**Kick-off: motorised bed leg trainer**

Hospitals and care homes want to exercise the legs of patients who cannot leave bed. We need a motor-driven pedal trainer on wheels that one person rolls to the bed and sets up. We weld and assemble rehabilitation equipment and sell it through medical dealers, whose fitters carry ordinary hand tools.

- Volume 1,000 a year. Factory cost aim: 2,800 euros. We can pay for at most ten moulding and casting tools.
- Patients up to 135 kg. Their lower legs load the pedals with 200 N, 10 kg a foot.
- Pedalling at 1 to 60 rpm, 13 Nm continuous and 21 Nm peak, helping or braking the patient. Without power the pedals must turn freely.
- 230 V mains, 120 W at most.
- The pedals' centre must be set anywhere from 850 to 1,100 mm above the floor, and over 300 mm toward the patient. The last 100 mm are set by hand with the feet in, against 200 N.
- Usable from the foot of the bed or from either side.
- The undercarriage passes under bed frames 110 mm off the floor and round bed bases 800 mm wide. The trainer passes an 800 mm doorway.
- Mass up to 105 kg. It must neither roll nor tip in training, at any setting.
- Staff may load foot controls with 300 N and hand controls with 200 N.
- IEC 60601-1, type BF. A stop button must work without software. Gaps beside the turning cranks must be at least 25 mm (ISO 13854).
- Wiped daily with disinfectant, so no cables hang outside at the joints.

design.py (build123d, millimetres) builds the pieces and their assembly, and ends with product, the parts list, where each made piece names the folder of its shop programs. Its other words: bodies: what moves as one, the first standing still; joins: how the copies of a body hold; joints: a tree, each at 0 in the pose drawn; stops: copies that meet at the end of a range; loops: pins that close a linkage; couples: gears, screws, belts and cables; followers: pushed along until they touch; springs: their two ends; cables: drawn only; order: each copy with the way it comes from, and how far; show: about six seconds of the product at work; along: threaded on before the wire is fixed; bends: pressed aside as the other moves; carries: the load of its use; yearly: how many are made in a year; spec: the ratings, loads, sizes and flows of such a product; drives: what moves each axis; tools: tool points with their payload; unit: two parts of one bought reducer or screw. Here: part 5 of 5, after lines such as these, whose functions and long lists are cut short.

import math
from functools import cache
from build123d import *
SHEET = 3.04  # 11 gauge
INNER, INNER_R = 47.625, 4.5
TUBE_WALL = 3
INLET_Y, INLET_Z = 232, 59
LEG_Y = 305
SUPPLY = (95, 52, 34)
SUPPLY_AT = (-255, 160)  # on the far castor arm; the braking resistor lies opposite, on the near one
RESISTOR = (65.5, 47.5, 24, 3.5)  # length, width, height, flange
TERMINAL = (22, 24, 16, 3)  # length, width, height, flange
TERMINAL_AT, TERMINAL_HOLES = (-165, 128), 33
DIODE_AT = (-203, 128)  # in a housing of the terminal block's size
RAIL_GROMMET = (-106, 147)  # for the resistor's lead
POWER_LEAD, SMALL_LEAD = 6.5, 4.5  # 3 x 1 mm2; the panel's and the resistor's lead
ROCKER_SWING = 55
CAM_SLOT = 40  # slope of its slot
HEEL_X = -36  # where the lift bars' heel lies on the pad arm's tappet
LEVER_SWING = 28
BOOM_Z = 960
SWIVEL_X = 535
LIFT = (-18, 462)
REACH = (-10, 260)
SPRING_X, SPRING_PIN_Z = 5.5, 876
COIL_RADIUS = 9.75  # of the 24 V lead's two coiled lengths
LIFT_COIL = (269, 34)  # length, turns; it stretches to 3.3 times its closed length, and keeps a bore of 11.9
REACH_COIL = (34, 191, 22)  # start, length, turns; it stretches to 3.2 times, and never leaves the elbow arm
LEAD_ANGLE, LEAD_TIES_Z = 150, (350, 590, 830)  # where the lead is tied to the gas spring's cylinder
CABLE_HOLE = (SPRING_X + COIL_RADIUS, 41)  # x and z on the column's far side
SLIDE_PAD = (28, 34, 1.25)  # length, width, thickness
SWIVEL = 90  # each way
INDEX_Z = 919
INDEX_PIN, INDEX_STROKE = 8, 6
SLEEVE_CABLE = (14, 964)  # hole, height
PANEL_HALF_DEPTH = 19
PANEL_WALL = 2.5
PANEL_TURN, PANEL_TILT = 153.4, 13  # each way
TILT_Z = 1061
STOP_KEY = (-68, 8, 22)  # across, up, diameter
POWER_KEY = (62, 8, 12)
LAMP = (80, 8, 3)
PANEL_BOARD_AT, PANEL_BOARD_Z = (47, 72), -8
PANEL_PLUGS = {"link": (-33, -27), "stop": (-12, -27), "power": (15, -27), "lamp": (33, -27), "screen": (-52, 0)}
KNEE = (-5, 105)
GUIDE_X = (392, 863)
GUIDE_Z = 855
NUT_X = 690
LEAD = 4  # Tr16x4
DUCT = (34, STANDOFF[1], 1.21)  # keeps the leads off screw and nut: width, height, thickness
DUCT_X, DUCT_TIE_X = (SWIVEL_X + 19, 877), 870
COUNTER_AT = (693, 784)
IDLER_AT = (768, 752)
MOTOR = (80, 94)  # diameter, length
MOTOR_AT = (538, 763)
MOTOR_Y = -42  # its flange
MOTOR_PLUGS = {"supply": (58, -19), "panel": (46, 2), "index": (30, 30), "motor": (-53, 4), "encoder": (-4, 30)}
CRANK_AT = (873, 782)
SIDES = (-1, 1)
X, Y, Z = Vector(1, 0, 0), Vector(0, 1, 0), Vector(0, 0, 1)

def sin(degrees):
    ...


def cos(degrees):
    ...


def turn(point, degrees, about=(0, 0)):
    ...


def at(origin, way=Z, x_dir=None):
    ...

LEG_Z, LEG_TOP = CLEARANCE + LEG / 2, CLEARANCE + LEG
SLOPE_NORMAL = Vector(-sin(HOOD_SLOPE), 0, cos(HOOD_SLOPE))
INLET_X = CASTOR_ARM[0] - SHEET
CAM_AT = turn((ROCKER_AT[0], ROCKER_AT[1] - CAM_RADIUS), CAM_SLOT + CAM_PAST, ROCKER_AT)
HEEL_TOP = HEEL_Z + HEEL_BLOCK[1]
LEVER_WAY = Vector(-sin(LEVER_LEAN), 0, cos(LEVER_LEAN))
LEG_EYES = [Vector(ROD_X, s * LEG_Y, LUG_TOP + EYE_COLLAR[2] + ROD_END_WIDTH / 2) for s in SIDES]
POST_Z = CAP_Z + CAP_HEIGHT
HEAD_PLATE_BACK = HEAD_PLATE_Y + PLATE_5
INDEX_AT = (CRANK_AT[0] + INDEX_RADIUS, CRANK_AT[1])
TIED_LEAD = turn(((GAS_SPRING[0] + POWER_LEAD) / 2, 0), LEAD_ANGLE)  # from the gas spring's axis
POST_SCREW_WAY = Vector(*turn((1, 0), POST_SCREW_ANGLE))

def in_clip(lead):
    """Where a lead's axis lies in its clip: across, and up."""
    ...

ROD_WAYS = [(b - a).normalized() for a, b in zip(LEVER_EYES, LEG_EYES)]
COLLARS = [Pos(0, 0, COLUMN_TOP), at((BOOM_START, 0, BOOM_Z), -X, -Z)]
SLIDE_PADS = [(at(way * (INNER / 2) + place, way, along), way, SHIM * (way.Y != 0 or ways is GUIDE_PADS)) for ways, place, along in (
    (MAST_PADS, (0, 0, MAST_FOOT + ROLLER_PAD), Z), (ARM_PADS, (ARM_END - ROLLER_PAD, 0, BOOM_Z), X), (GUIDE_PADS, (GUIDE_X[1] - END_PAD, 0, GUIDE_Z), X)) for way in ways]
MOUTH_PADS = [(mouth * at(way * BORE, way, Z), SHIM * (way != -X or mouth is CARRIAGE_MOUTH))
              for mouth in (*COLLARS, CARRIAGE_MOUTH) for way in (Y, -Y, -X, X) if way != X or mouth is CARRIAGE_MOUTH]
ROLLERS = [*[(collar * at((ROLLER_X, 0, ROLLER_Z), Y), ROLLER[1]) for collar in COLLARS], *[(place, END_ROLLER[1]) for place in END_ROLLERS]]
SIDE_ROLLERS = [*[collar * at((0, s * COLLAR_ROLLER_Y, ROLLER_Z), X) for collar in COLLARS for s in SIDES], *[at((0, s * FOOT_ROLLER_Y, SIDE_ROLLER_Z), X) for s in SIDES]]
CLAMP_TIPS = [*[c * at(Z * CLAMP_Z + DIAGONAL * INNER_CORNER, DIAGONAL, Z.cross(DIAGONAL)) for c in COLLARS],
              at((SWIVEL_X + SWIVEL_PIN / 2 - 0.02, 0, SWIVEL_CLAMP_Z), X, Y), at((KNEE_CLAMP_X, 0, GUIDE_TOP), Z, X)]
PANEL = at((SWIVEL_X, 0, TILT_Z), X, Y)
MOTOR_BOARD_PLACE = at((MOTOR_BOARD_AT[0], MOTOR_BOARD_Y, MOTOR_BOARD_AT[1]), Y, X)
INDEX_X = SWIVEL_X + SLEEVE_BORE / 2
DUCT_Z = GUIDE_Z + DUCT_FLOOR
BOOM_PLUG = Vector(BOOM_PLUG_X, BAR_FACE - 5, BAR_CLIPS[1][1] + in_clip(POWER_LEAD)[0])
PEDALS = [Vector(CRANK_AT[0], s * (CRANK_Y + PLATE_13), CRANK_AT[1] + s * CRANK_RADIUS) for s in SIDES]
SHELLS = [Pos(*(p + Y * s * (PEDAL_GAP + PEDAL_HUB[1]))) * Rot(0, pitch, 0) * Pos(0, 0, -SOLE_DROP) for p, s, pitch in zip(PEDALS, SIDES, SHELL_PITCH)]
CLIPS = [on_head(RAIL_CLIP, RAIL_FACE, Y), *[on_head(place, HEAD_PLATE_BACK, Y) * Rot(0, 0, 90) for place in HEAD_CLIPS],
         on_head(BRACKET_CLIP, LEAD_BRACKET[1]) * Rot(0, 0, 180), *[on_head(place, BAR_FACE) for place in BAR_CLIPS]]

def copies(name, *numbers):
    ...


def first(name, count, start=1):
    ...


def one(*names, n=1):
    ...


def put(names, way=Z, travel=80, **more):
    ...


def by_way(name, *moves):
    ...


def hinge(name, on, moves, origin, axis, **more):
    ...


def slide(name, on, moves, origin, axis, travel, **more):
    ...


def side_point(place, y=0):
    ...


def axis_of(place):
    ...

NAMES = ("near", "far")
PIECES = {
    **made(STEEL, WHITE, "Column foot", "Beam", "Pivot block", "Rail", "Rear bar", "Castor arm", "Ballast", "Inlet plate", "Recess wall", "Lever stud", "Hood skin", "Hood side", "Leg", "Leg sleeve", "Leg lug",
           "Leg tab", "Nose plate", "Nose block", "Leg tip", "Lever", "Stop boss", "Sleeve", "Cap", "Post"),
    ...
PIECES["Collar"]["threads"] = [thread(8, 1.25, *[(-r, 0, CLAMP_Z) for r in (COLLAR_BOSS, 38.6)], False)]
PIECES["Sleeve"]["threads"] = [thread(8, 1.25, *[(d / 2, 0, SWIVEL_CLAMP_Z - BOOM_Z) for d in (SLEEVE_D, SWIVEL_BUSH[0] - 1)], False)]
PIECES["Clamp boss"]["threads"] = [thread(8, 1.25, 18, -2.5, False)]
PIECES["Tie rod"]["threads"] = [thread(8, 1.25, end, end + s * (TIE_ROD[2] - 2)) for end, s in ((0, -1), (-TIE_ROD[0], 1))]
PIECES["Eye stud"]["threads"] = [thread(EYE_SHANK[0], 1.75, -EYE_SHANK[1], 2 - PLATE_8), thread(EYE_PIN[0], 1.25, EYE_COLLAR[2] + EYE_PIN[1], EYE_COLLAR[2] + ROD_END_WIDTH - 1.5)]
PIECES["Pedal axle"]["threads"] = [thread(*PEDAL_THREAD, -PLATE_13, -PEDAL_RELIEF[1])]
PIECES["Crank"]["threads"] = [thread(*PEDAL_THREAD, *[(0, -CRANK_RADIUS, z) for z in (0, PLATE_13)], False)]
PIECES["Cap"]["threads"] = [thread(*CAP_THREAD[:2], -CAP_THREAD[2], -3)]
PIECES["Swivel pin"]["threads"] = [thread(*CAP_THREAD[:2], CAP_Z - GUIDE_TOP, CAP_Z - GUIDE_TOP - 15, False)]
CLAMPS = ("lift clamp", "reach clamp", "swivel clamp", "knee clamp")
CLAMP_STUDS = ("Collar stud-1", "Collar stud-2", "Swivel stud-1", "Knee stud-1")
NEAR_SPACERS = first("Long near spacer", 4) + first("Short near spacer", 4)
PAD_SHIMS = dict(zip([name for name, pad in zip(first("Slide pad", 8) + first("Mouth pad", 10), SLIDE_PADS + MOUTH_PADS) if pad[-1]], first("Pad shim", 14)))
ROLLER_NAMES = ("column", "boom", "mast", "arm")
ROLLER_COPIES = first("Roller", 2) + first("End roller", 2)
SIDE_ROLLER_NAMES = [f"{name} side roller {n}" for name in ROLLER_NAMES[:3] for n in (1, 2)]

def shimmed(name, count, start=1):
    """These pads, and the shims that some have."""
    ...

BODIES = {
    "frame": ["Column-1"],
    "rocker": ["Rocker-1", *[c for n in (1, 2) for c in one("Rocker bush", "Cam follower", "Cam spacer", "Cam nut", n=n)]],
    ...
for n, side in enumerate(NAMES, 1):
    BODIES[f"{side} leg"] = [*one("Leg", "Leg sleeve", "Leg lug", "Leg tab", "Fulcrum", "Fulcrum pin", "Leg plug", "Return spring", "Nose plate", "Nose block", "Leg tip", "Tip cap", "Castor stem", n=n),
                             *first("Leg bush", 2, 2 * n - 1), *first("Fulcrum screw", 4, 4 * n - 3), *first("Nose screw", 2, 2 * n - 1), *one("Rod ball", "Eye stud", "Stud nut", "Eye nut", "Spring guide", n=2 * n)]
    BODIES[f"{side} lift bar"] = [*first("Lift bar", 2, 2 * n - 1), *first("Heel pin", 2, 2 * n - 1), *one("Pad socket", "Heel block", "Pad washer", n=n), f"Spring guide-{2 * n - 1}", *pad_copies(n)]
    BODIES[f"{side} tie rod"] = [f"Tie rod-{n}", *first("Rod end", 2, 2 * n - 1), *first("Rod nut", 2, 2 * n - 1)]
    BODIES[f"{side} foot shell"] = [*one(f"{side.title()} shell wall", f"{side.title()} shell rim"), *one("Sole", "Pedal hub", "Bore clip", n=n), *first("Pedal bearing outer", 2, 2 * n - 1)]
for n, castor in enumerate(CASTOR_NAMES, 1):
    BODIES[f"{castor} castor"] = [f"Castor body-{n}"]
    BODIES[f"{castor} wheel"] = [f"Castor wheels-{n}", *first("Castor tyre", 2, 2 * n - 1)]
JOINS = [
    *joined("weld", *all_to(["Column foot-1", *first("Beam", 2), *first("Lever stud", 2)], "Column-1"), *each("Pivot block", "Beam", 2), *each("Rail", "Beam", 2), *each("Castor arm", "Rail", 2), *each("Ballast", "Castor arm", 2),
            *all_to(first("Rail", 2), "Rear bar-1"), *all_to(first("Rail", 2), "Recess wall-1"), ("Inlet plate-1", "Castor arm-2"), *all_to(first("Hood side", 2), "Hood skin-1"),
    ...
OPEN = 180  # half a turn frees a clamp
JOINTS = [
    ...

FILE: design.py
    *[hinge(f"{name} roller", on, f"{name} roller", place.position, Y) for name, on, (place, _) in zip(ROLLER_NAMES, ("frame", "boom", "mast", "mast"), ROLLERS)],
    *[hinge(name, on, name, place.position, axis_of(place)) for name, on, place in zip(SIDE_ROLLER_NAMES, ("frame", "frame", "boom", "boom", "mast", "mast"), SIDE_ROLLERS)],
    slide("index", "boom", "index", (INDEX_X, 0, INDEX_Z), X, (0, INDEX_STROKE)),
    hinge("swivel", "boom", "guide", (SWIVEL_X, 0, BOOM_Z), Z, range=[-SWIVEL, SWIVEL], after={"swivel clamp": OPEN, "index": INDEX_STROKE}, holds_by=["Swivel stud-1", "Swivel pin-1"]),
    hinge("panel turn", "guide", "post", (SWIVEL_X, 0, POST_Z), Z, range=[-PANEL_TURN, PANEL_TURN], holds_by=["Friction screw-1", "Post-1"]),
    hinge("panel tilt", "post", "panel", (SWIVEL_X, 0, TILT_Z), Y, range=[-PANEL_TILT, PANEL_TILT], holds_by=["Tilt bush-1", "Tilt pin-1"]),
    hinge("handwheel", "guide", "handwheel", (GUIDE_X[0], 0, GUIDE_Z), -X, range=[k * 360 / LEAD for k in KNEE], after={"knee clamp": OPEN}),
    slide("knee", "guide", "head", (NUT_X, 0, GUIDE_Z), X, KNEE, after={"knee clamp": OPEN}, holds_by=["Knee stud-1", "Guide-1"]),
    *[hinge(name, "head", name, side_point(place), Y) for name, place in (("crank", CRANK_AT), ("countershaft", COUNTER_AT), ("rotor", MOTOR_AT), ("idler", IDLER_AT))],
    *[hinge(f"{side} foot shell", "crank", f"{side} foot shell", pedal, Y, holds_by="load") for side, pedal in zip(NAMES, PEDALS)],
]

STOPS = [{"joint": joint, "at": value, "between": [a, b]} for joint, values, a, b in (
    ("floor lock", (0, ROCKER_SWING), "Cam follower-1", "Tongue-1"),
    ("spread", (0, LEVER_SWING), "Lever plate-1", "Lever stud-2"), ("lift", LIFT, "Gas cylinder-1", "Gas rod-1"),
    ("reach", REACH, "Reach stop-1", "Elbow arm-1"), ("knee", KNEE[:1], "Drive pin-1", "Guide-1"), ("knee", KNEE[1:], "Drive pin-2", "Guide-1"), ("swivel", (-SWIVEL, SWIVEL), "Swivel pin-1", "Swivel stop-1"),
    ("panel turn", (-PANEL_TURN, PANEL_TURN), "Post dowel-1", "Panel stop-1"), ("panel tilt", [PANEL_TILT], "Panel front-1", "Post-1"), ("panel tilt", [-PANEL_TILT], "Panel back-1", "Post-1")) for value in values]


def both(names, travel=60, outward=1):
    """Steps for the near and the far copy of each name, which come along y."""
    return [put(f"{name}-{n}", Y * s * outward, travel) for name in names for n, s in enumerate(SIDES, 1)]


def castor_step(n):
    return put([*one("Castor stem", "Castor body", "Castor wheels", n=n), *first("Castor tyre", 2, 2 * n - 1)], -Z, 30)


def group(name, *steps):
    return {"group": name, "steps": list(steps)}


def pad_steps(n):
    washer = [put(f"Pad washer-{n}")] if n < 3 else []
    return [group(f"pad {n}", put(f"Pad-{n}"), put(f"Pad block-{n}"), put(f"Pad sole-{n}", -Z), put(f"Pad stem-{n}"), put(f"Pad bolt-{n}", -Y, 20), *washer), put(f"@pad {n}", -Z)]


def leg_steps(n):
    return [
        group(f"lift bar {n}", put(f"Pad socket-{n}"), put(f"Lift bar-{2 * n - 1}", -Y), put(f"Lift bar-{2 * n}", Y), put(f"Fulcrum-{n}"), put(f"Fulcrum pin-{n}", Y)),
        group(f"nose {n}", put(f"Leg tip-{n}"), put(f"Nose plate-{n}", -Z), put(f"Nose block-{n}", -X), castor_step(n), put(f"Tip cap-{n}")),
        group(f"heel {n}", put(f"Heel block-{n}"), put(f"Spring guide-{2 * n - 1}"), put(f"Return spring-{n}")),
        group(f"leg {n}", put(f"Leg-{n}"), put(f"Leg sleeve-{n}", -Z), put(f"Leg lug-{n}"), put(f"Leg tab-{n}"), put(f"Leg bush-{2 * n - 1}", -Z), put(f"Leg bush-{2 * n}"),
              put(f"Eye stud-{2 * n}"), put(f"Stud nut-{2 * n}", -Z),
              put(f"@lift bar {n}", X, 740), put(first("Fulcrum screw", 4, 4 * n - 3), -Z), put(f"@nose {n}", X), put(first("Nose screw", 2, 2 * n - 1), -Z), put(f"Leg plug-{n}"),
              put(f"Spring guide-{2 * n}", -Z), put(f"@heel {n}", -Z), put(first("Heel pin", 2, 2 * n - 1), Y)),
        put(f"@leg {n}", -Z), put(f"Leg pin-{n}", -Z, 140), put(f"Leg pin screw-{n}", -X, 30), put(f"Eye nut-{2 * n}")]


def tie_rod_steps(n, way):
    ends = [put(one("Rod end", "Rod ball", n=2 * n - k), way * (1 - 2 * k), 30) for k in (0, 1)]
    return group(f"tie rod {n}", put(f"Tie rod-{n}"), put(f"Rod nut-{2 * n}", way, 30), put(f"Rod nut-{2 * n - 1}", -way, 30), *ends)


def foot_shell_steps(n, s):
    inner, outer = [put(one("Pedal bearing inner", "Pedal bearing outer", n=k), Y * s, 40) for k in (2 * n - 1, 2 * n)]
    return [
        group(f"axle {n}", put(f"Pedal axle-{n}"), inner, put(f"Pedal spacer-{n}", Y * s, 30), outer, put(f"Pedal clip-{n}", Y * s, 10)),
        group(f"foot shell {n}", put(f"{NAMES[n - 1].title()} shell wall-1"), put(f"Sole-{n}", -axis_of(SHELLS[n - 1])), put(f"Pedal hub-{n}", -Y * s), put(f"@axle {n}", -Y * s), put(f"Bore clip-{n}", -Y * s, 30),
              put(f"{NAMES[n - 1].title()} shell rim-1", axis_of(SHELLS[n - 1]), 120)),
        group(f"pedal {n}", put(f"Crank-{n}"), put(f"@foot shell {n}", Y * s)),
        put(f"Wiper ring-{n}", Y * s, 50), put(f"@pedal {n}", Y * s), put(f"Pinch bolt-{n}", -X, 44), put(f"Pinch nut-{n}", X, 20), put(f"Bolt cap-{2 * n - 1}", -X, 20), put(f"Bolt cap-{2 * n}", X, 20)]


def clamp_step(n):
    return put([CLAMP_STUDS[n - 1], f"Wing knob-{n}"], axis_of(CLAMP_TIPS[n - 1]), 60)


def with_shim(pad, side):
    """The step that sticks a pad's shim on, if it has one, and the name under which the pad goes in."""
    return ([group(pad.lower(), put(pad), put(PAD_SHIMS[pad], side, 10))], f"@{pad.lower()}") if pad in PAD_SHIMS else ([], pad)


def slide_pad_steps(start, count):
    steps = []
    for pad, (_, way, _) in zip(first("Slide pad", count, start), SLIDE_PADS[start - 1:]):
        before, name = with_shim(pad, -way)
        steps += [*before, put(name, way, 10)]
    return steps


def mouth_pad_steps(start, count, aside=None):
    """They are pushed into the gap between the tubes, with the collar drawn back."""
    steps = []
    for pad, (seat, _) in zip(first("Mouth pad", count, start), MOUTH_PADS[start - 1:]):
        before, name = with_shim(pad, axis_of(seat))
        steps += [*before, {**by_way(name, Plane(seat).x_dir * (SLIDE_PAD[0] + 2), axis_of(seat) * 30), **({"aside": aside} if aside else {})}]
    return steps


def roller_steps(n):
    return group(f"roller {n}", put(ROLLER_COPIES[n - 1]), *[put(f"Roller bearing-{2 * n - 1 + k}", axis_of(ROLLERS[n - 1][0]) * s, 20) for k, s in enumerate(SIDES)])


def side_roller_steps(n, way, pin, pin_way):
    bearings = [put(f"Side bearing-{2 * n - 1 + k}", axis_of(SIDE_ROLLERS[n - 1]) * s, 20) for k, s in enumerate(SIDES)]
    return [group(f"side roller {n}", put(f"Side roller-{n}"), *bearings), put(f"@side roller {n}", way, 45), put(pin, pin_way, 55)]


def collar_steps(n, collar):
    sides = [step for k in (2 * n - 1, 2 * n) for step in side_roller_steps(k, -axis_of(collar), f"Collar pin-{k}", -Plane(collar).x_dir)]
    return group(f"collar {n}", put(f"Collar-{n}"), put(f"@roller {n}", axis_of(collar)), put(f"Roller pin-{n}", Y), *sides)


def collar_copies(n):
    return [*one("Collar", "Roller pin", n=n), *first("Collar pin", 2, 2 * n - 1), *BODIES[f"{ROLLER_NAMES[n - 1]} roller"], *first("Side roller", 2, 2 * n - 1), *first("Side bearing", 4, 4 * n - 3)]


def tied(*names):
    return [{"put": [name], "in_place": "tied"} for name in names]


def drawn_back(way, *names):
    return {name: list(way) for name in names}


def bearing_step(name, n, way):
    return put(one(f"{name} bearing outer", f"{name} bearing inner", n=n), way, 80)


LEVER_ACROSS = Y.cross(LEVER_WAY)
LEVER_BACK = drawn_back(X * -25, "Lever plate-1", *copies("Eye stud", 1, 3), *copies("Stud nut", 1, 3))  # on its two studs, while the rod ends go in front of it
GAS_COPIES = [*one("Gas cylinder", "Gas rod", "Gas eye", "Lead bracket", "Spring pin"), "Cable clip-3", "Clip screw-4", *first("Spring tie", 3)]
ORDER = [
    put("Column-1"), put("Column foot-1", -Z), put(first("Lever stud", 2), -X), *both(["Beam", "Pivot block"]), put(first("Rail", 2), -X, 100), put("Rear bar-1", -Z), put("Recess wall-1"),
    *both(["Castor arm", "Ballast"]), put("Inlet plate-1", -X), put("Grommet-1", Y, 15), *both(["Rail grommet"], 15), put(first("Rail strip", 2)),
    put("Column track-1", Z, 610), put(first("Friction washer", 2), -X, 40),
    group("lever plate", put("Lever plate-1"), put(copies("Eye stud", 1, 3), X), put(copies("Stud nut", 1, 3), -X)), by_way("@lever plate", X * -32, Y * 20, Z * 250),
    tie_rod_steps(1, ROD_WAYS[0]), tie_rod_steps(2, ROD_WAYS[1]), put("@tie rod 1", aside=LEVER_BACK), put("@tie rod 2", ROD_WAYS[1], 340, aside=LEVER_BACK),
    put(first("Friction washer", 2, 3), -X, 25), put(first("Lever spring washer", 2), -X, 25), put(first("Lever nut", 2), -X, 22),
    *[by_way(f"Eye nut-{n}", X * 11.8, Y * s * 50, Z * 150) for n, s in zip((1, 3), SIDES)],
    *leg_steps(1), *leg_steps(2),
    group("pad frame", put("Pad bar-1"), put(first("Tongue", 2), -X), *both(["Pad arm"]), *both(["Arm bush"], 20), put(first("Tappet", 2))), put("@pad frame", -Z), *both(["Arm pivot"], 35, -1),
    group("rocker", put("Rocker-1"), *both(["Rocker bush"], 20)), put("@rocker", Z, 130), *[by_way(f"Rocker pivot-{n}", Y * s * -45, X * 45, Z * -130) for n, s in enumerate(SIDES, 1)],
    put(copies("Pivot nut", 1, 3), -Y, 10), put(copies("Pivot nut", 2, 4), Y, 10), *both(["Cam follower"], 45), *both(["Cam spacer", "Cam nut"], 20, -1),
    put("Mains inlet-1", -X), put(first("Inlet screw", 2), -X), put("Power supply-1"), put(first("Supply screw", 2), -Z, 35), put("Braking resistor-1"), put(first("Resistor screw", 4)),
    put(one("Terminal block", "Blocking diode")), put(first("Terminal screw", 4)), put("Cable clip-1", Y), put("Clip screw-1", Y),
    castor_step(3), castor_step(4), *[step for n in (1, 2, 3, 4) for step in pad_steps(n)],
    group("hood", put("Hood skin-1"), *both(["Hood side"]), put("Foot cover-1"), put(first("Foot cover screw", 4), -Z), put(first("Hood plug", 2), SLOPE_NORMAL)),
    put("@hood", Z, 620), put(first("Hood screw", 2), X),
    put("Lever-1", LEVER_WAY), put("Lever bolt-1", -LEVER_ACROSS, 40), by_way("Lever bolt nut-1", LEVER_ACROSS * 11, Y * 60), put("Boot-1", LEVER_WAY, 460), put("Ball knob-1", LEVER_WAY),
    group("handle", put("Handle hub-1"), put("Hub plate-1", -Z), put("Hub plate-2"), *both(["Handle bow"])),
    *[roller_steps(n) for n in (1, 2, 3, 4)],
    *[collar_steps(n, collar) for n, collar in enumerate(COLLARS, 1)],
    group("boom", put("Boom-1"), put("Sleeve-1", X), put("Stop boss-1", Y), put("Boom track-1", -X, 420), put("Lower swivel bush-1", -Z), put("Lower swivel bush-2", Z, 100), put("Swivel bush-1")),
    # The 24 V lead is tied and clipped to the gas spring and goes in with it; its end is drawn out of the elbow arm, clipped to the bar, and let back in
    group("gas spring", put(one("Gas cylinder", "Gas rod")), put("Lead bracket-1"), by_way("Gas eye-1", Z * 12, Y * -30), put("Cable clip-3", -Y), put("Clip screw-4", -Y), *tied(*first("Spring tie", 3))),
    group("lead bar", put("Lead bar-1"), put(first("Standoff", 2, 3), -Y), put(first("Cable clip", 2, 4), -Y), put(first("Bar clip screw", 2), -Y), put("Boom plug-1", -Y), *tied("Plug tie-1")),
    group("mast", put("Mast-1"), put("Elbow arm-1", X), put("@gas spring", -Z, 930), put("Spring pin-1", Y), put("@collar 2", X, 450), put("@roller 4", Z, 30), put("End roller pin-2", Y), *slide_pad_steps(2, 3),
          put("@lead bar", X, 250), put("@boom", X, 430), put(first("Standoff screw", 2, 3), Y), put("Reach stop-1", Y),
          *mouth_pad_steps(4, 3, drawn_back(X * -60, *one("Mast", "Elbow arm"), "End roller pin-2", *collar_copies(2), *GAS_COPIES, *BODIES["arm roller"], *shimmed("Slide pad", 3, 2))),
          put(first("Collar screw", 2, 3), Z, 15), clamp_step(2), put("@handle", -Z, 900), put(first("Hub screw", 2), Y),
          put("@collar 1", -Z, 640), put("@roller 3", -X, 30), put("End roller pin-1", Y), *side_roller_steps(5, -Y, "Foot pin-1", X), *side_roller_steps(6, Y, "Foot pin-2", X), *slide_pad_steps(1, 1)),
    put("@mast", Z, 640), put("Gas rod nut-1", -Z, 10), *mouth_pad_steps(1, 3, drawn_back(Z * 70, *collar_copies(1))), put(first("Collar screw", 2), -X, 15), clamp_step(1),
    # Each ball bearing is pressed on by its inner ring, while its outer ring is free or slides
    group("crankshaft", put("Crankshaft-1"), bearing_step("Crank", 1, -Y)), group("countershaft", put("Countershaft-1"), bearing_step("Counter", 1, Y), put("Counter spacer-1", Y)),
    group("head", put("Carriage-1"), put("Clamp boss-1"), put("Head plate-1", -Z), put("Head cheek-1", Y), put(one("Crank tube", "Counter tube"), Y),
          put("@crankshaft", -Y, 150), bearing_step("Crank", 2, Y), put("Shaft clip-3", Y, 60), put("@countershaft", -Y), bearing_step("Counter", 2, Y), put("Small clip-1", Y, 10), put(first("Key", 2), X, 10),
          group("crank pulley", put("Large pulley-1"), put("Index magnet-1", Y)), put("@crank pulley", -Y), put("Shaft clip-1", -Y, 60),
          put("Crank belt-1", -Y), put(one("Idler hub", "Idler roller"), -Y), put("Idler bolt-1", -Y), put("Idler nut-1", Y),
          group("motor", put("Motor bracket-1"), put(one("Motor", "Motor rotor"), Y), put(first("Motor screw", 4), -Y), put("Motor pulley-1", -Y), put("Pulley screw-1", X, 20)),
          put("@motor", -X), put(first("Bracket washer", 2), -Y), put(first("Bracket screw", 2), -Y), put("Large pulley-2", -Y), put("Shaft clip-2", -Y, 10), put("Motor belt-1", -Y),
          put("Index sensor-1", Y), put("Sensor nut-1", Y), put(first("Board spacer", 4), Y), put("Motor board-1", Y), put(first("Board screw", 4), Y),
          put(["Cable clip-2", "Small cable clip-1"], Y), put(copies("Clip screw", 2, 3), Y)),
    group("lead screw", put(one("Lead screw", "Lead nut")), put("Thrust bearing-2", -X)),
    # Both leads are threaded down the swivel pin and out of the open guide before the duct goes in
    group("duct", put("Cable duct-1"), put(first("Standoff", 2), -Z)),
    group("guide", put("Guide-1"), put("Guide end-1", -X), put("Swivel pin-1"), put("Panel stop-1", -X, 15), put("Screw bush-1", -X),
          put("@duct", X, 340), put(first("Standoff screw", 2)), put("Pin plug-1", -Z, 15),
          put("@lead screw", X, 490), *tied("Cable tie-1"), put("Thrust bearing-1", -X), put("Handwheel-1", -X), put("Handwheel pin-1", Y), *slide_pad_steps(5, 4),
          put("@head", X, 300), *mouth_pad_steps(7, 4), put(first("Drive pin", 2), Y)),
    group("post", put("Post-1"), put("Post ring-1", -Z, 30), *[put(one("Tilt pin", "Tilt bush", n=n), Y * s, 30) for n, s in enumerate(SIDES, 1)], put("Cap-1", -Z, 40), put("Friction screw-1", POST_SCREW_WAY, 20), put("Post dowel-1", X, 15), put("Cable sleeve-1", Z, 20)),
    put("@guide", -Z, 150), put("Thrust ring-1"), put("@post"), put("Swivel stop-1", Y), put(one("Index body", "Index pin"), X, 25), clamp_step(3),
    # The 24 V lead's plug is drawn out of the sleeve through the hatch, and only then is the split grommet put round the lead
    by_way("Sleeve grommet-1", X * -15.5, Z * -60), put("Hatch plug-1", -Z, 10),
    group("near shell", put("Near shell-1"), put(first("Shell insert", 8), Y), put(NEAR_SPACERS, Y)), put("@near shell", -Y, 90), put(first("Shell spacer", 8), Y), put("Far shell-1", Y, 90), put(first("Shell screw", 8), Y), clamp_step(4),
    group("panel back", put("Panel back-1"), put("Panel board-1", X), put(first("Panel board screw", 4), X)),
    group("panel front", put("Panel front-1"), put(one("Screen", "Lamp"), -X), put(one("Stop button", "Power key"), X)),
    put("@panel back", -X), put("@panel front", X), put(first("Panel screw", 6), -X), *foot_shell_steps(1, -1), *foot_shell_steps(2, 1),
]


def cable(diameter, finish, start, end, *points):
    """Points are (body, place); start and end are the ways in which the cable leaves and arrives."""
    places = [Vector(place) for _, place in points]
    ways = [start, *[c - a for a, c in zip(places, places[2:])], end]
    return {"d": diameter, "finish": finish, "through": [[body, list(place), list(Vector(way).normalized())] for (body, _), place, way in zip(points, places, ways)]}


def on(body, *places):
    return [(body, place) for place in places]


def coiled(fixed, moving, place, length, turns):
    """A coiled length of the 24 V lead about the z axis of place."""
    count, half = 2 * turns, length / 2 - 24
    lower = [(-90 * k, half * k / count) for k in range(count + 1)] + [(-50, half + 5), (-70, half + 13)]
    upper = [(-140 - angle, length - z) for angle, z in lower[::-1]]
    return [(body, (place * Pos(*turn((COIL_RADIUS, 0), angle), z)).position) for body, points in ((fixed, lower), (moving, upper)) for angle, z in points]


def motor_plug(name, height=1.6):
    return (MOTOR_BOARD_PLACE * Pos(*MOTOR_PLUGS[name], height)).position


def plugged(name, straight=16):
    return [motor_plug(name, straight), motor_plug(name)]


def clipped(n, lead, way=1):
    """Straight through a cable clip."""
    return [(CLIPS[n - 1] * Pos(way * x, *in_clip(lead))).position for x in (-8, -4, 4, 8)]


def in_duct(y, lead, *xs):
    return [(x, y, DUCT_Z + DUCT[2] + lead / 2) for x in xs]


def in_panel(*places):
    return [("panel", (PANEL * Pos(*place)).position) for place in places]


def panel_plug(name):
    x, y = PANEL_PLUGS[name]
    return PANEL_BOARD_AT[0] + x, PANEL_BOARD_AT[1] + y, PANEL_BOARD_Z + 4.5


def key_leads(name, start, way, *between):
    """Two wires side by side."""
    x, y, z = panel_plug(name)
    return [cable(1.2, finish, way, Z, *in_panel(*[(u + s, v, w + s * (0 < k <= len(between))) for k, (u, v, w) in enumerate([start, *between, (x, y - 9, z), (x, y, z)])]))
            for s, finish in zip(SIDES, ("red rubber", "black rubber"))]


# Rails: mains, 100-240 V, 1.2 A, from the fused inlet to the supply (mains lead); both are on the frame.
#   The inlet's boot, the lead's sheath and the supply's case are double insulation (class II), so no metal is earthed.
#   24 V, 4.6 A, from the supply through the blocking diode, which keeps braking current out of it, to the terminal block (supply leads), and from there to the
#   motor board (24 V lead, 3 x 1 mm2: +24 V, ground and the chopper). That lead is coiled in mast and elbow arm. Each coil is anchored at both ends: in the column's
#   grommet and on the gas spring, and on the lead bracket and the lead bar. It parts at the boom plug; its head end's plugs, 10 x 8.5, pass sleeve, swivel pin and duct.
#   24 V, 0.3 A, on to the panel board (panel lead, 6 cores; its small plug passes post, swivel pin and duct).
#   5 V, 0.5 A, from the motor board's converter, for its controller, the stop latch, the encoder and the index sensor.
#   12 V, 0.1 A, from the motor board's second converter, for the gate drivers and the comparator that watches current and motor heat.
#   5 V, 1 A, from the panel board's converter, for the screen, the lamp and the USB link.
# Motor, 6.9 A rated and 11.1 A peak: three half bridges (MOSFETs of 10 milliohm, bootstrap drivers) with a shunt and a fuse on the motor board (motor lead, 3 x 1 mm2). It has no brake.
# Braking resistor, 4 A and 109 W at 27.2 V (13 Nm at 90 rpm return 98 W): chopper transistor on the motor board (third core of the 24 V lead, resistor lead), closed by
#   a comparator without software. It lies in the base, on the near castor arm and in the room's air, so the closed head sheds only the motor's, the belts' and the
#   board's 25 W (17 K). Should its circuit open, a second comparator clears the stop latch at 30.2 V, and a suppressor diode clamps from 31 V; the converters
#   bear 42 V and the capacitors 50 V. A freewheel diode on the motor board lies across the resistor and its lead.
# Encoder, motor thermistor and index sensor: inputs of the motor board's controller (encoder lead, index lead).
# Stop button, normally closed: opens the clear line of a flip-flop (stop lead, two cores of the panel lead), which holds the half bridges off without
#   software until a new start is given. A current over 12 A, a bus over 30.2 V and a hot motor clear it too.
# Screen: serial line to the panel board (screen lead), RS-485 from there to the motor board (panel lead), which biases it. Power key and lamp: the panel board (key leads). No fan.
TERMINAL_Z = LEG_TOP + TERMINAL[2] / 2 + 2
REACH_COIL_Z = BOOM_Z - INNER / 2 + TUBE_WALL + COIL_RADIUS + POWER_LEAD / 2 + 0.3  # it lies on the arm's floor
CABLES = [
    cable(5, "black rubber", X, -Y, *on("frame", (INLET_X + 26, INLET_Y + 6, INLET_Z + 4), (-292, 243, 68), (-268, 244, 92), (-256, 228, 109), (SUPPLY_AT[0], SUPPLY_AT[1] + SUPPLY[0] / 2, 110))),
    *[cable(6, "black rubber", X, X, *on("frame", (start, TERMINAL_AT[1], TERMINAL_Z), (end - TERMINAL[0] / 2, TERMINAL_AT[1], TERMINAL_Z)))
      for start, end in ((SUPPLY_AT[0] + SUPPLY[1] / 2, DIODE_AT[0]), (DIODE_AT[0] + TERMINAL[0] / 2, TERMINAL_AT[0]))],
    cable(SMALL_LEAD, "red rubber", X, -Z,
          *on("frame", (SUPPLY_AT[0] + RESISTOR[0] / 2, -SUPPLY_AT[1], 105), (-168, -159, 116), (-113, -144, 143), *[(RAIL_GROMMET[0], y, RAIL_GROMMET[1]) for y in (-108, -98, -86, 86, 98, 108)],
              (-114, 143, 146), (-149, 141, 137), (*TERMINAL_AT, LEG_TOP + TERMINAL[2]))),
    cable(POWER_LEAD, "black rubber", X, X,
          *on("frame", (TERMINAL_AT[0] + TERMINAL[0] / 2, TERMINAL_AT[1], TERMINAL_Z), (-136, 121, 102), (-120, 109, 96), (-108, 102, 86), *clipped(1, POWER_LEAD), (-49, 101, 83), (-24, 106, 60), (-2, 96, 44),
              *[(CABLE_HOLE[0], y, CABLE_HOLE[1]) for y in (66, 36, 20)]),
          *coiled("frame", "mast", Pos(SPRING_X, 0, CABLE_HOLE[1]), *LIFT_COIL),
          *on("mast", (-10, 2, 316), (-11.5, 7.5, 330), *[(SPRING_X + TIED_LEAD[0], TIED_LEAD[1], z + u) for z in LEAD_TIES_Z for u in (-5, 5)], (-11, 8.7, 875), (-16.5, 8.7, 920), (-16.3, 8.7, 941), (-10.5, 8.7, 955),
              *clipped(4, POWER_LEAD, -1), (28, 9.2, 959)),
          *coiled("mast", "boom", at((REACH_COIL[0], 0, REACH_COIL_Z), X, Y), *REACH_COIL[1:]),
          *on("boom", (229, -6.5, 959), (235, 3, 961), (244, 9.8, 959), *clipped(5, POWER_LEAD), *clipped(6, POWER_LEAD), BOOM_PLUG - X * 12)),
    cable(POWER_LEAD, "black rubber", X, -X,
          *on("boom", BOOM_PLUG + X * 12, (490.5, 5.3, 961), *[(SWIVEL_X - x, 0, SLEEVE_CABLE[1]) for x in (29, 21)], (SWIVEL_X - 7, 0, SLEEVE_CABLE[1] - 5.7), (SWIVEL_X - 1.3, 0, SLEEVE_CABLE[1] - 19.5)),
          *on("guide", (SWIVEL_X - 3.6, -2.4, 905), (SWIVEL_X - 4, -2.2, 889.8), (SWIVEL_X + 1.7, -2.2, 876), *in_duct(-2.5, POWER_LEAD, SWIVEL_X + 15.5, SWIVEL_X + 20, SWIVEL_X + 30, SWIVEL_X + 65, 850, DUCT_TIE_X, DUCT_TIE_X + 3, DUCT_X[1])),
          # Its slack loop is 215 long, and the knee's stroke needs 150
          *on("head", (903, -5, 860), (926, 11, 841), (941, 35, 850), (940, 40, 879), (927, 17, 898), (920, 0, 898), (916, -12, 885), *clipped(2, POWER_LEAD),
              (915, -14, 830), (909, -13, 819), (898, -10, 813), (876, -3, 812), (855, -2, 804), motor_plug("supply", 4) + X * 8, motor_plug("supply", 4))),
    cable(SMALL_LEAD, "grey rubber", Y, Z,
          # Its slack loop is 185 long, and the knee's stroke needs 140
          *on("head", *plugged("panel", 10)[::-1], (825, 18, 784), (833, 25, 792), (849, 23, 807), (882, 6, 815), (892, -7, 819), (896, -13, 827), *clipped(3, SMALL_LEAD, -1),
              (897, -14, 866), (899, -6, 875), (908, 20, 881), (920, 41, 870), (922, 36, 845), (909, 17, 842), (891, 7, 865)),
          *on("guide", *in_duct(3.25, SMALL_LEAD, DUCT_X[1], DUCT_TIE_X + 3, DUCT_TIE_X, 850, SWIVEL_X + 65, SWIVEL_X + 30, SWIVEL_X + 20, SWIVEL_X + 15), (SWIVEL_X + 3.6, 3.8, 873.7), (SWIVEL_X - 0.5, 4.6, 886), (SWIVEL_X + 4.2, 3.2, 915),
              (SWIVEL_X + 5.4, 0, 942), (SWIVEL_X + 5.2, 0, 968)),
          *on("post", *[(SWIVEL_X, 0, z) for z in (995, TILT_Z, TILT_Z + 11)]), *in_panel((5, 27, -3), panel_plug("link"))),
    cable(POWER_LEAD, "red rubber", X, -Y, *on("head", (MOTOR_AT[0] + MOTOR[0] / 2, MOTOR_Y + MOTOR[1] - 10, MOTOR_AT[1]), (610, 44, 765), (696, 49, 777), (718, 36, 778), *plugged("motor", 12))),
    cable(4, "grey rubber", X, -Y, *on("head", (MOTOR_AT[0] + 16, MOTOR_Y + MOTOR[1] + 7, MOTOR_AT[1] - 12), (600, 56, 748), (680, 45, 746), (750, 35, 751), (766, 25, 752), *plugged("encoder"))),
    cable(2.5, "grey rubber", Y, -Y, *on("head", (INDEX_AT[0], HEAD_PLATE_BACK + 20, INDEX_AT[1]), (909, 16, 770), (885, 21, 750), (822, 21, 750), *plugged("index"))),
    cable(2, "grey rubber", -X, Y, *in_panel((-40, 72, PANEL_HALF_DEPTH - PANEL_WALL - 8), (-30, 72, -4), panel_plug("screen"))),
    *key_leads("stop", (*STOP_KEY[:2], PANEL_HALF_DEPTH - 17), -X, (-66, 22, -6), (-45, 33, 0), (10, 34, 4), (29, 29, -2)),
    *key_leads("power", (*POWER_KEY[:2], PANEL_HALF_DEPTH - 17), -X, (62, 18, -6)),
    *key_leads("lamp", (*LAMP[:2], PANEL_HALF_DEPTH - PANEL_WALL - 5), -X, (80, 14, 0)),
]


def pedalling(turns):
    return {"crank": 360 * turns, "near foot shell": -360 * turns, "far foot shell": -360 * turns}


product = {
    "name": "Motorised bed leg trainer",
    "yearly": 1000,
    "pieces": PIECES,
    "bodies": BODIES,
    "joins": JOINS,
    "joints": JOINTS,
    "stops": STOPS,

    "loops": [{"type": "slot", "between": ["pad frame", "rocker"], "at": side_point(CAM_AT), "axis": [0, 1, 0], "along": [cos(CAM_SLOT), 0, sin(CAM_SLOT)]},
              *[{"type": "ball", "between": [f"{side} tie rod", f"{side} leg"], "at": list(eye), "axis": [0, 0, 1]} for side, eye in zip(NAMES, LEG_EYES)]],
    "followers": [{"joint": f"{side} lift bar", "between": [f"Heel block-{n}", f"Tappet-{n}"], "toward": 1} for n, side in enumerate(NAMES, 1)],
    "springs": [{"copy": f"Return spring-{n}", "from": [f"{side} lift bar", [HEEL_X, s * LEG_Y, HEEL_TOP]], "to": [f"{side} leg", [HEEL_X, s * LEG_Y, LEG_TOP]]} for n, (side, s) in enumerate(zip(NAMES, SIDES), 1)],
    "couples": [{"follows": "countershaft", "drive": "crank", "between": ["Countershaft-1", "Large pulley-1"], "belt": "Crank belt-1"},
                {"follows": "rotor", "drive": "countershaft", "between": ["Motor pulley-1", "Large pulley-2"], "belt": "Motor belt-1"},
                {"follows": "idler", "drive": "crank", "between": ["Idler roller-1", "Large pulley-1"], "belt": "Crank belt-1", "crossed": True},
                *[{"follows": f"{name} roller", "drive": drive, "between": [copy, f"{track}-1"], "friction": True}
                  for name, copy, drive, track in zip(ROLLER_NAMES, ROLLER_COPIES, ("lift", "reach") * 2, ("Mast", "Elbow arm", "Column track", "Boom track"))],
                {"follows": "knee", "drive": "handwheel", "ratio": LEAD / 360, "between": ["Lead nut-1", "Lead screw-1"], "unit": True}],
    "bends": [["Boot-1", "Foot cover-1"]],
    "drives": [{"joint": "crank", "by": ["Motor-1", "Motor rotor-1"], "rated": 13, "peak": 21, "speed": 360, "brake": False}],
    "tools": [{"on": f"Sole-{n}", "at": list((shell * Pos(0, s * 50, SHEET)).position), "payload_kg": 10} for n, (shell, s) in enumerate(zip(SHELLS, SIDES), 1)],
    "carries": [{"on": first("Sole", 2), "newtons": 200}],  # the lower legs of a 135 kg patient
    "cables": CABLES,
    "order": ORDER,
    "show": [{"move": {"floor lock": ROCKER_SWING}, "seconds": 0.5},
             {"move": {"spread": LEVER_SWING}, "seconds": 0.7},
             {"move": {"floor lock": 0, **{clamp: OPEN for clamp in CLAMPS}, "index": INDEX_STROKE}, "seconds": 0.5},
             {"move": {"lift": 260, "reach": 140, "swivel": 45}, "seconds": 1.2},
             {"move": {"swivel": 0, "handwheel": 5400, "panel turn": -60, "panel tilt": -10}, "seconds": 1.2},
             {"move": {**{clamp: 0 for clamp in CLAMPS}, "index": 0}, "seconds": 0.4},
             {"move": pedalling(3), "seconds": 3, "steady": True}],
    "spec": {"grams": 103000, "size": [None, 670, None], "volts": 230, "watts": 120,
             "work": [{"drive": "handwheel", "by": "hand", "out": "knee", "travel": 100, "newtons": 200}],
             "loads": [{"joint": "crank", "newton_metres": 21}, {"joint": "floor lock", "newtons": 300}, {"joint": "spread", "newtons": 200}]},
}
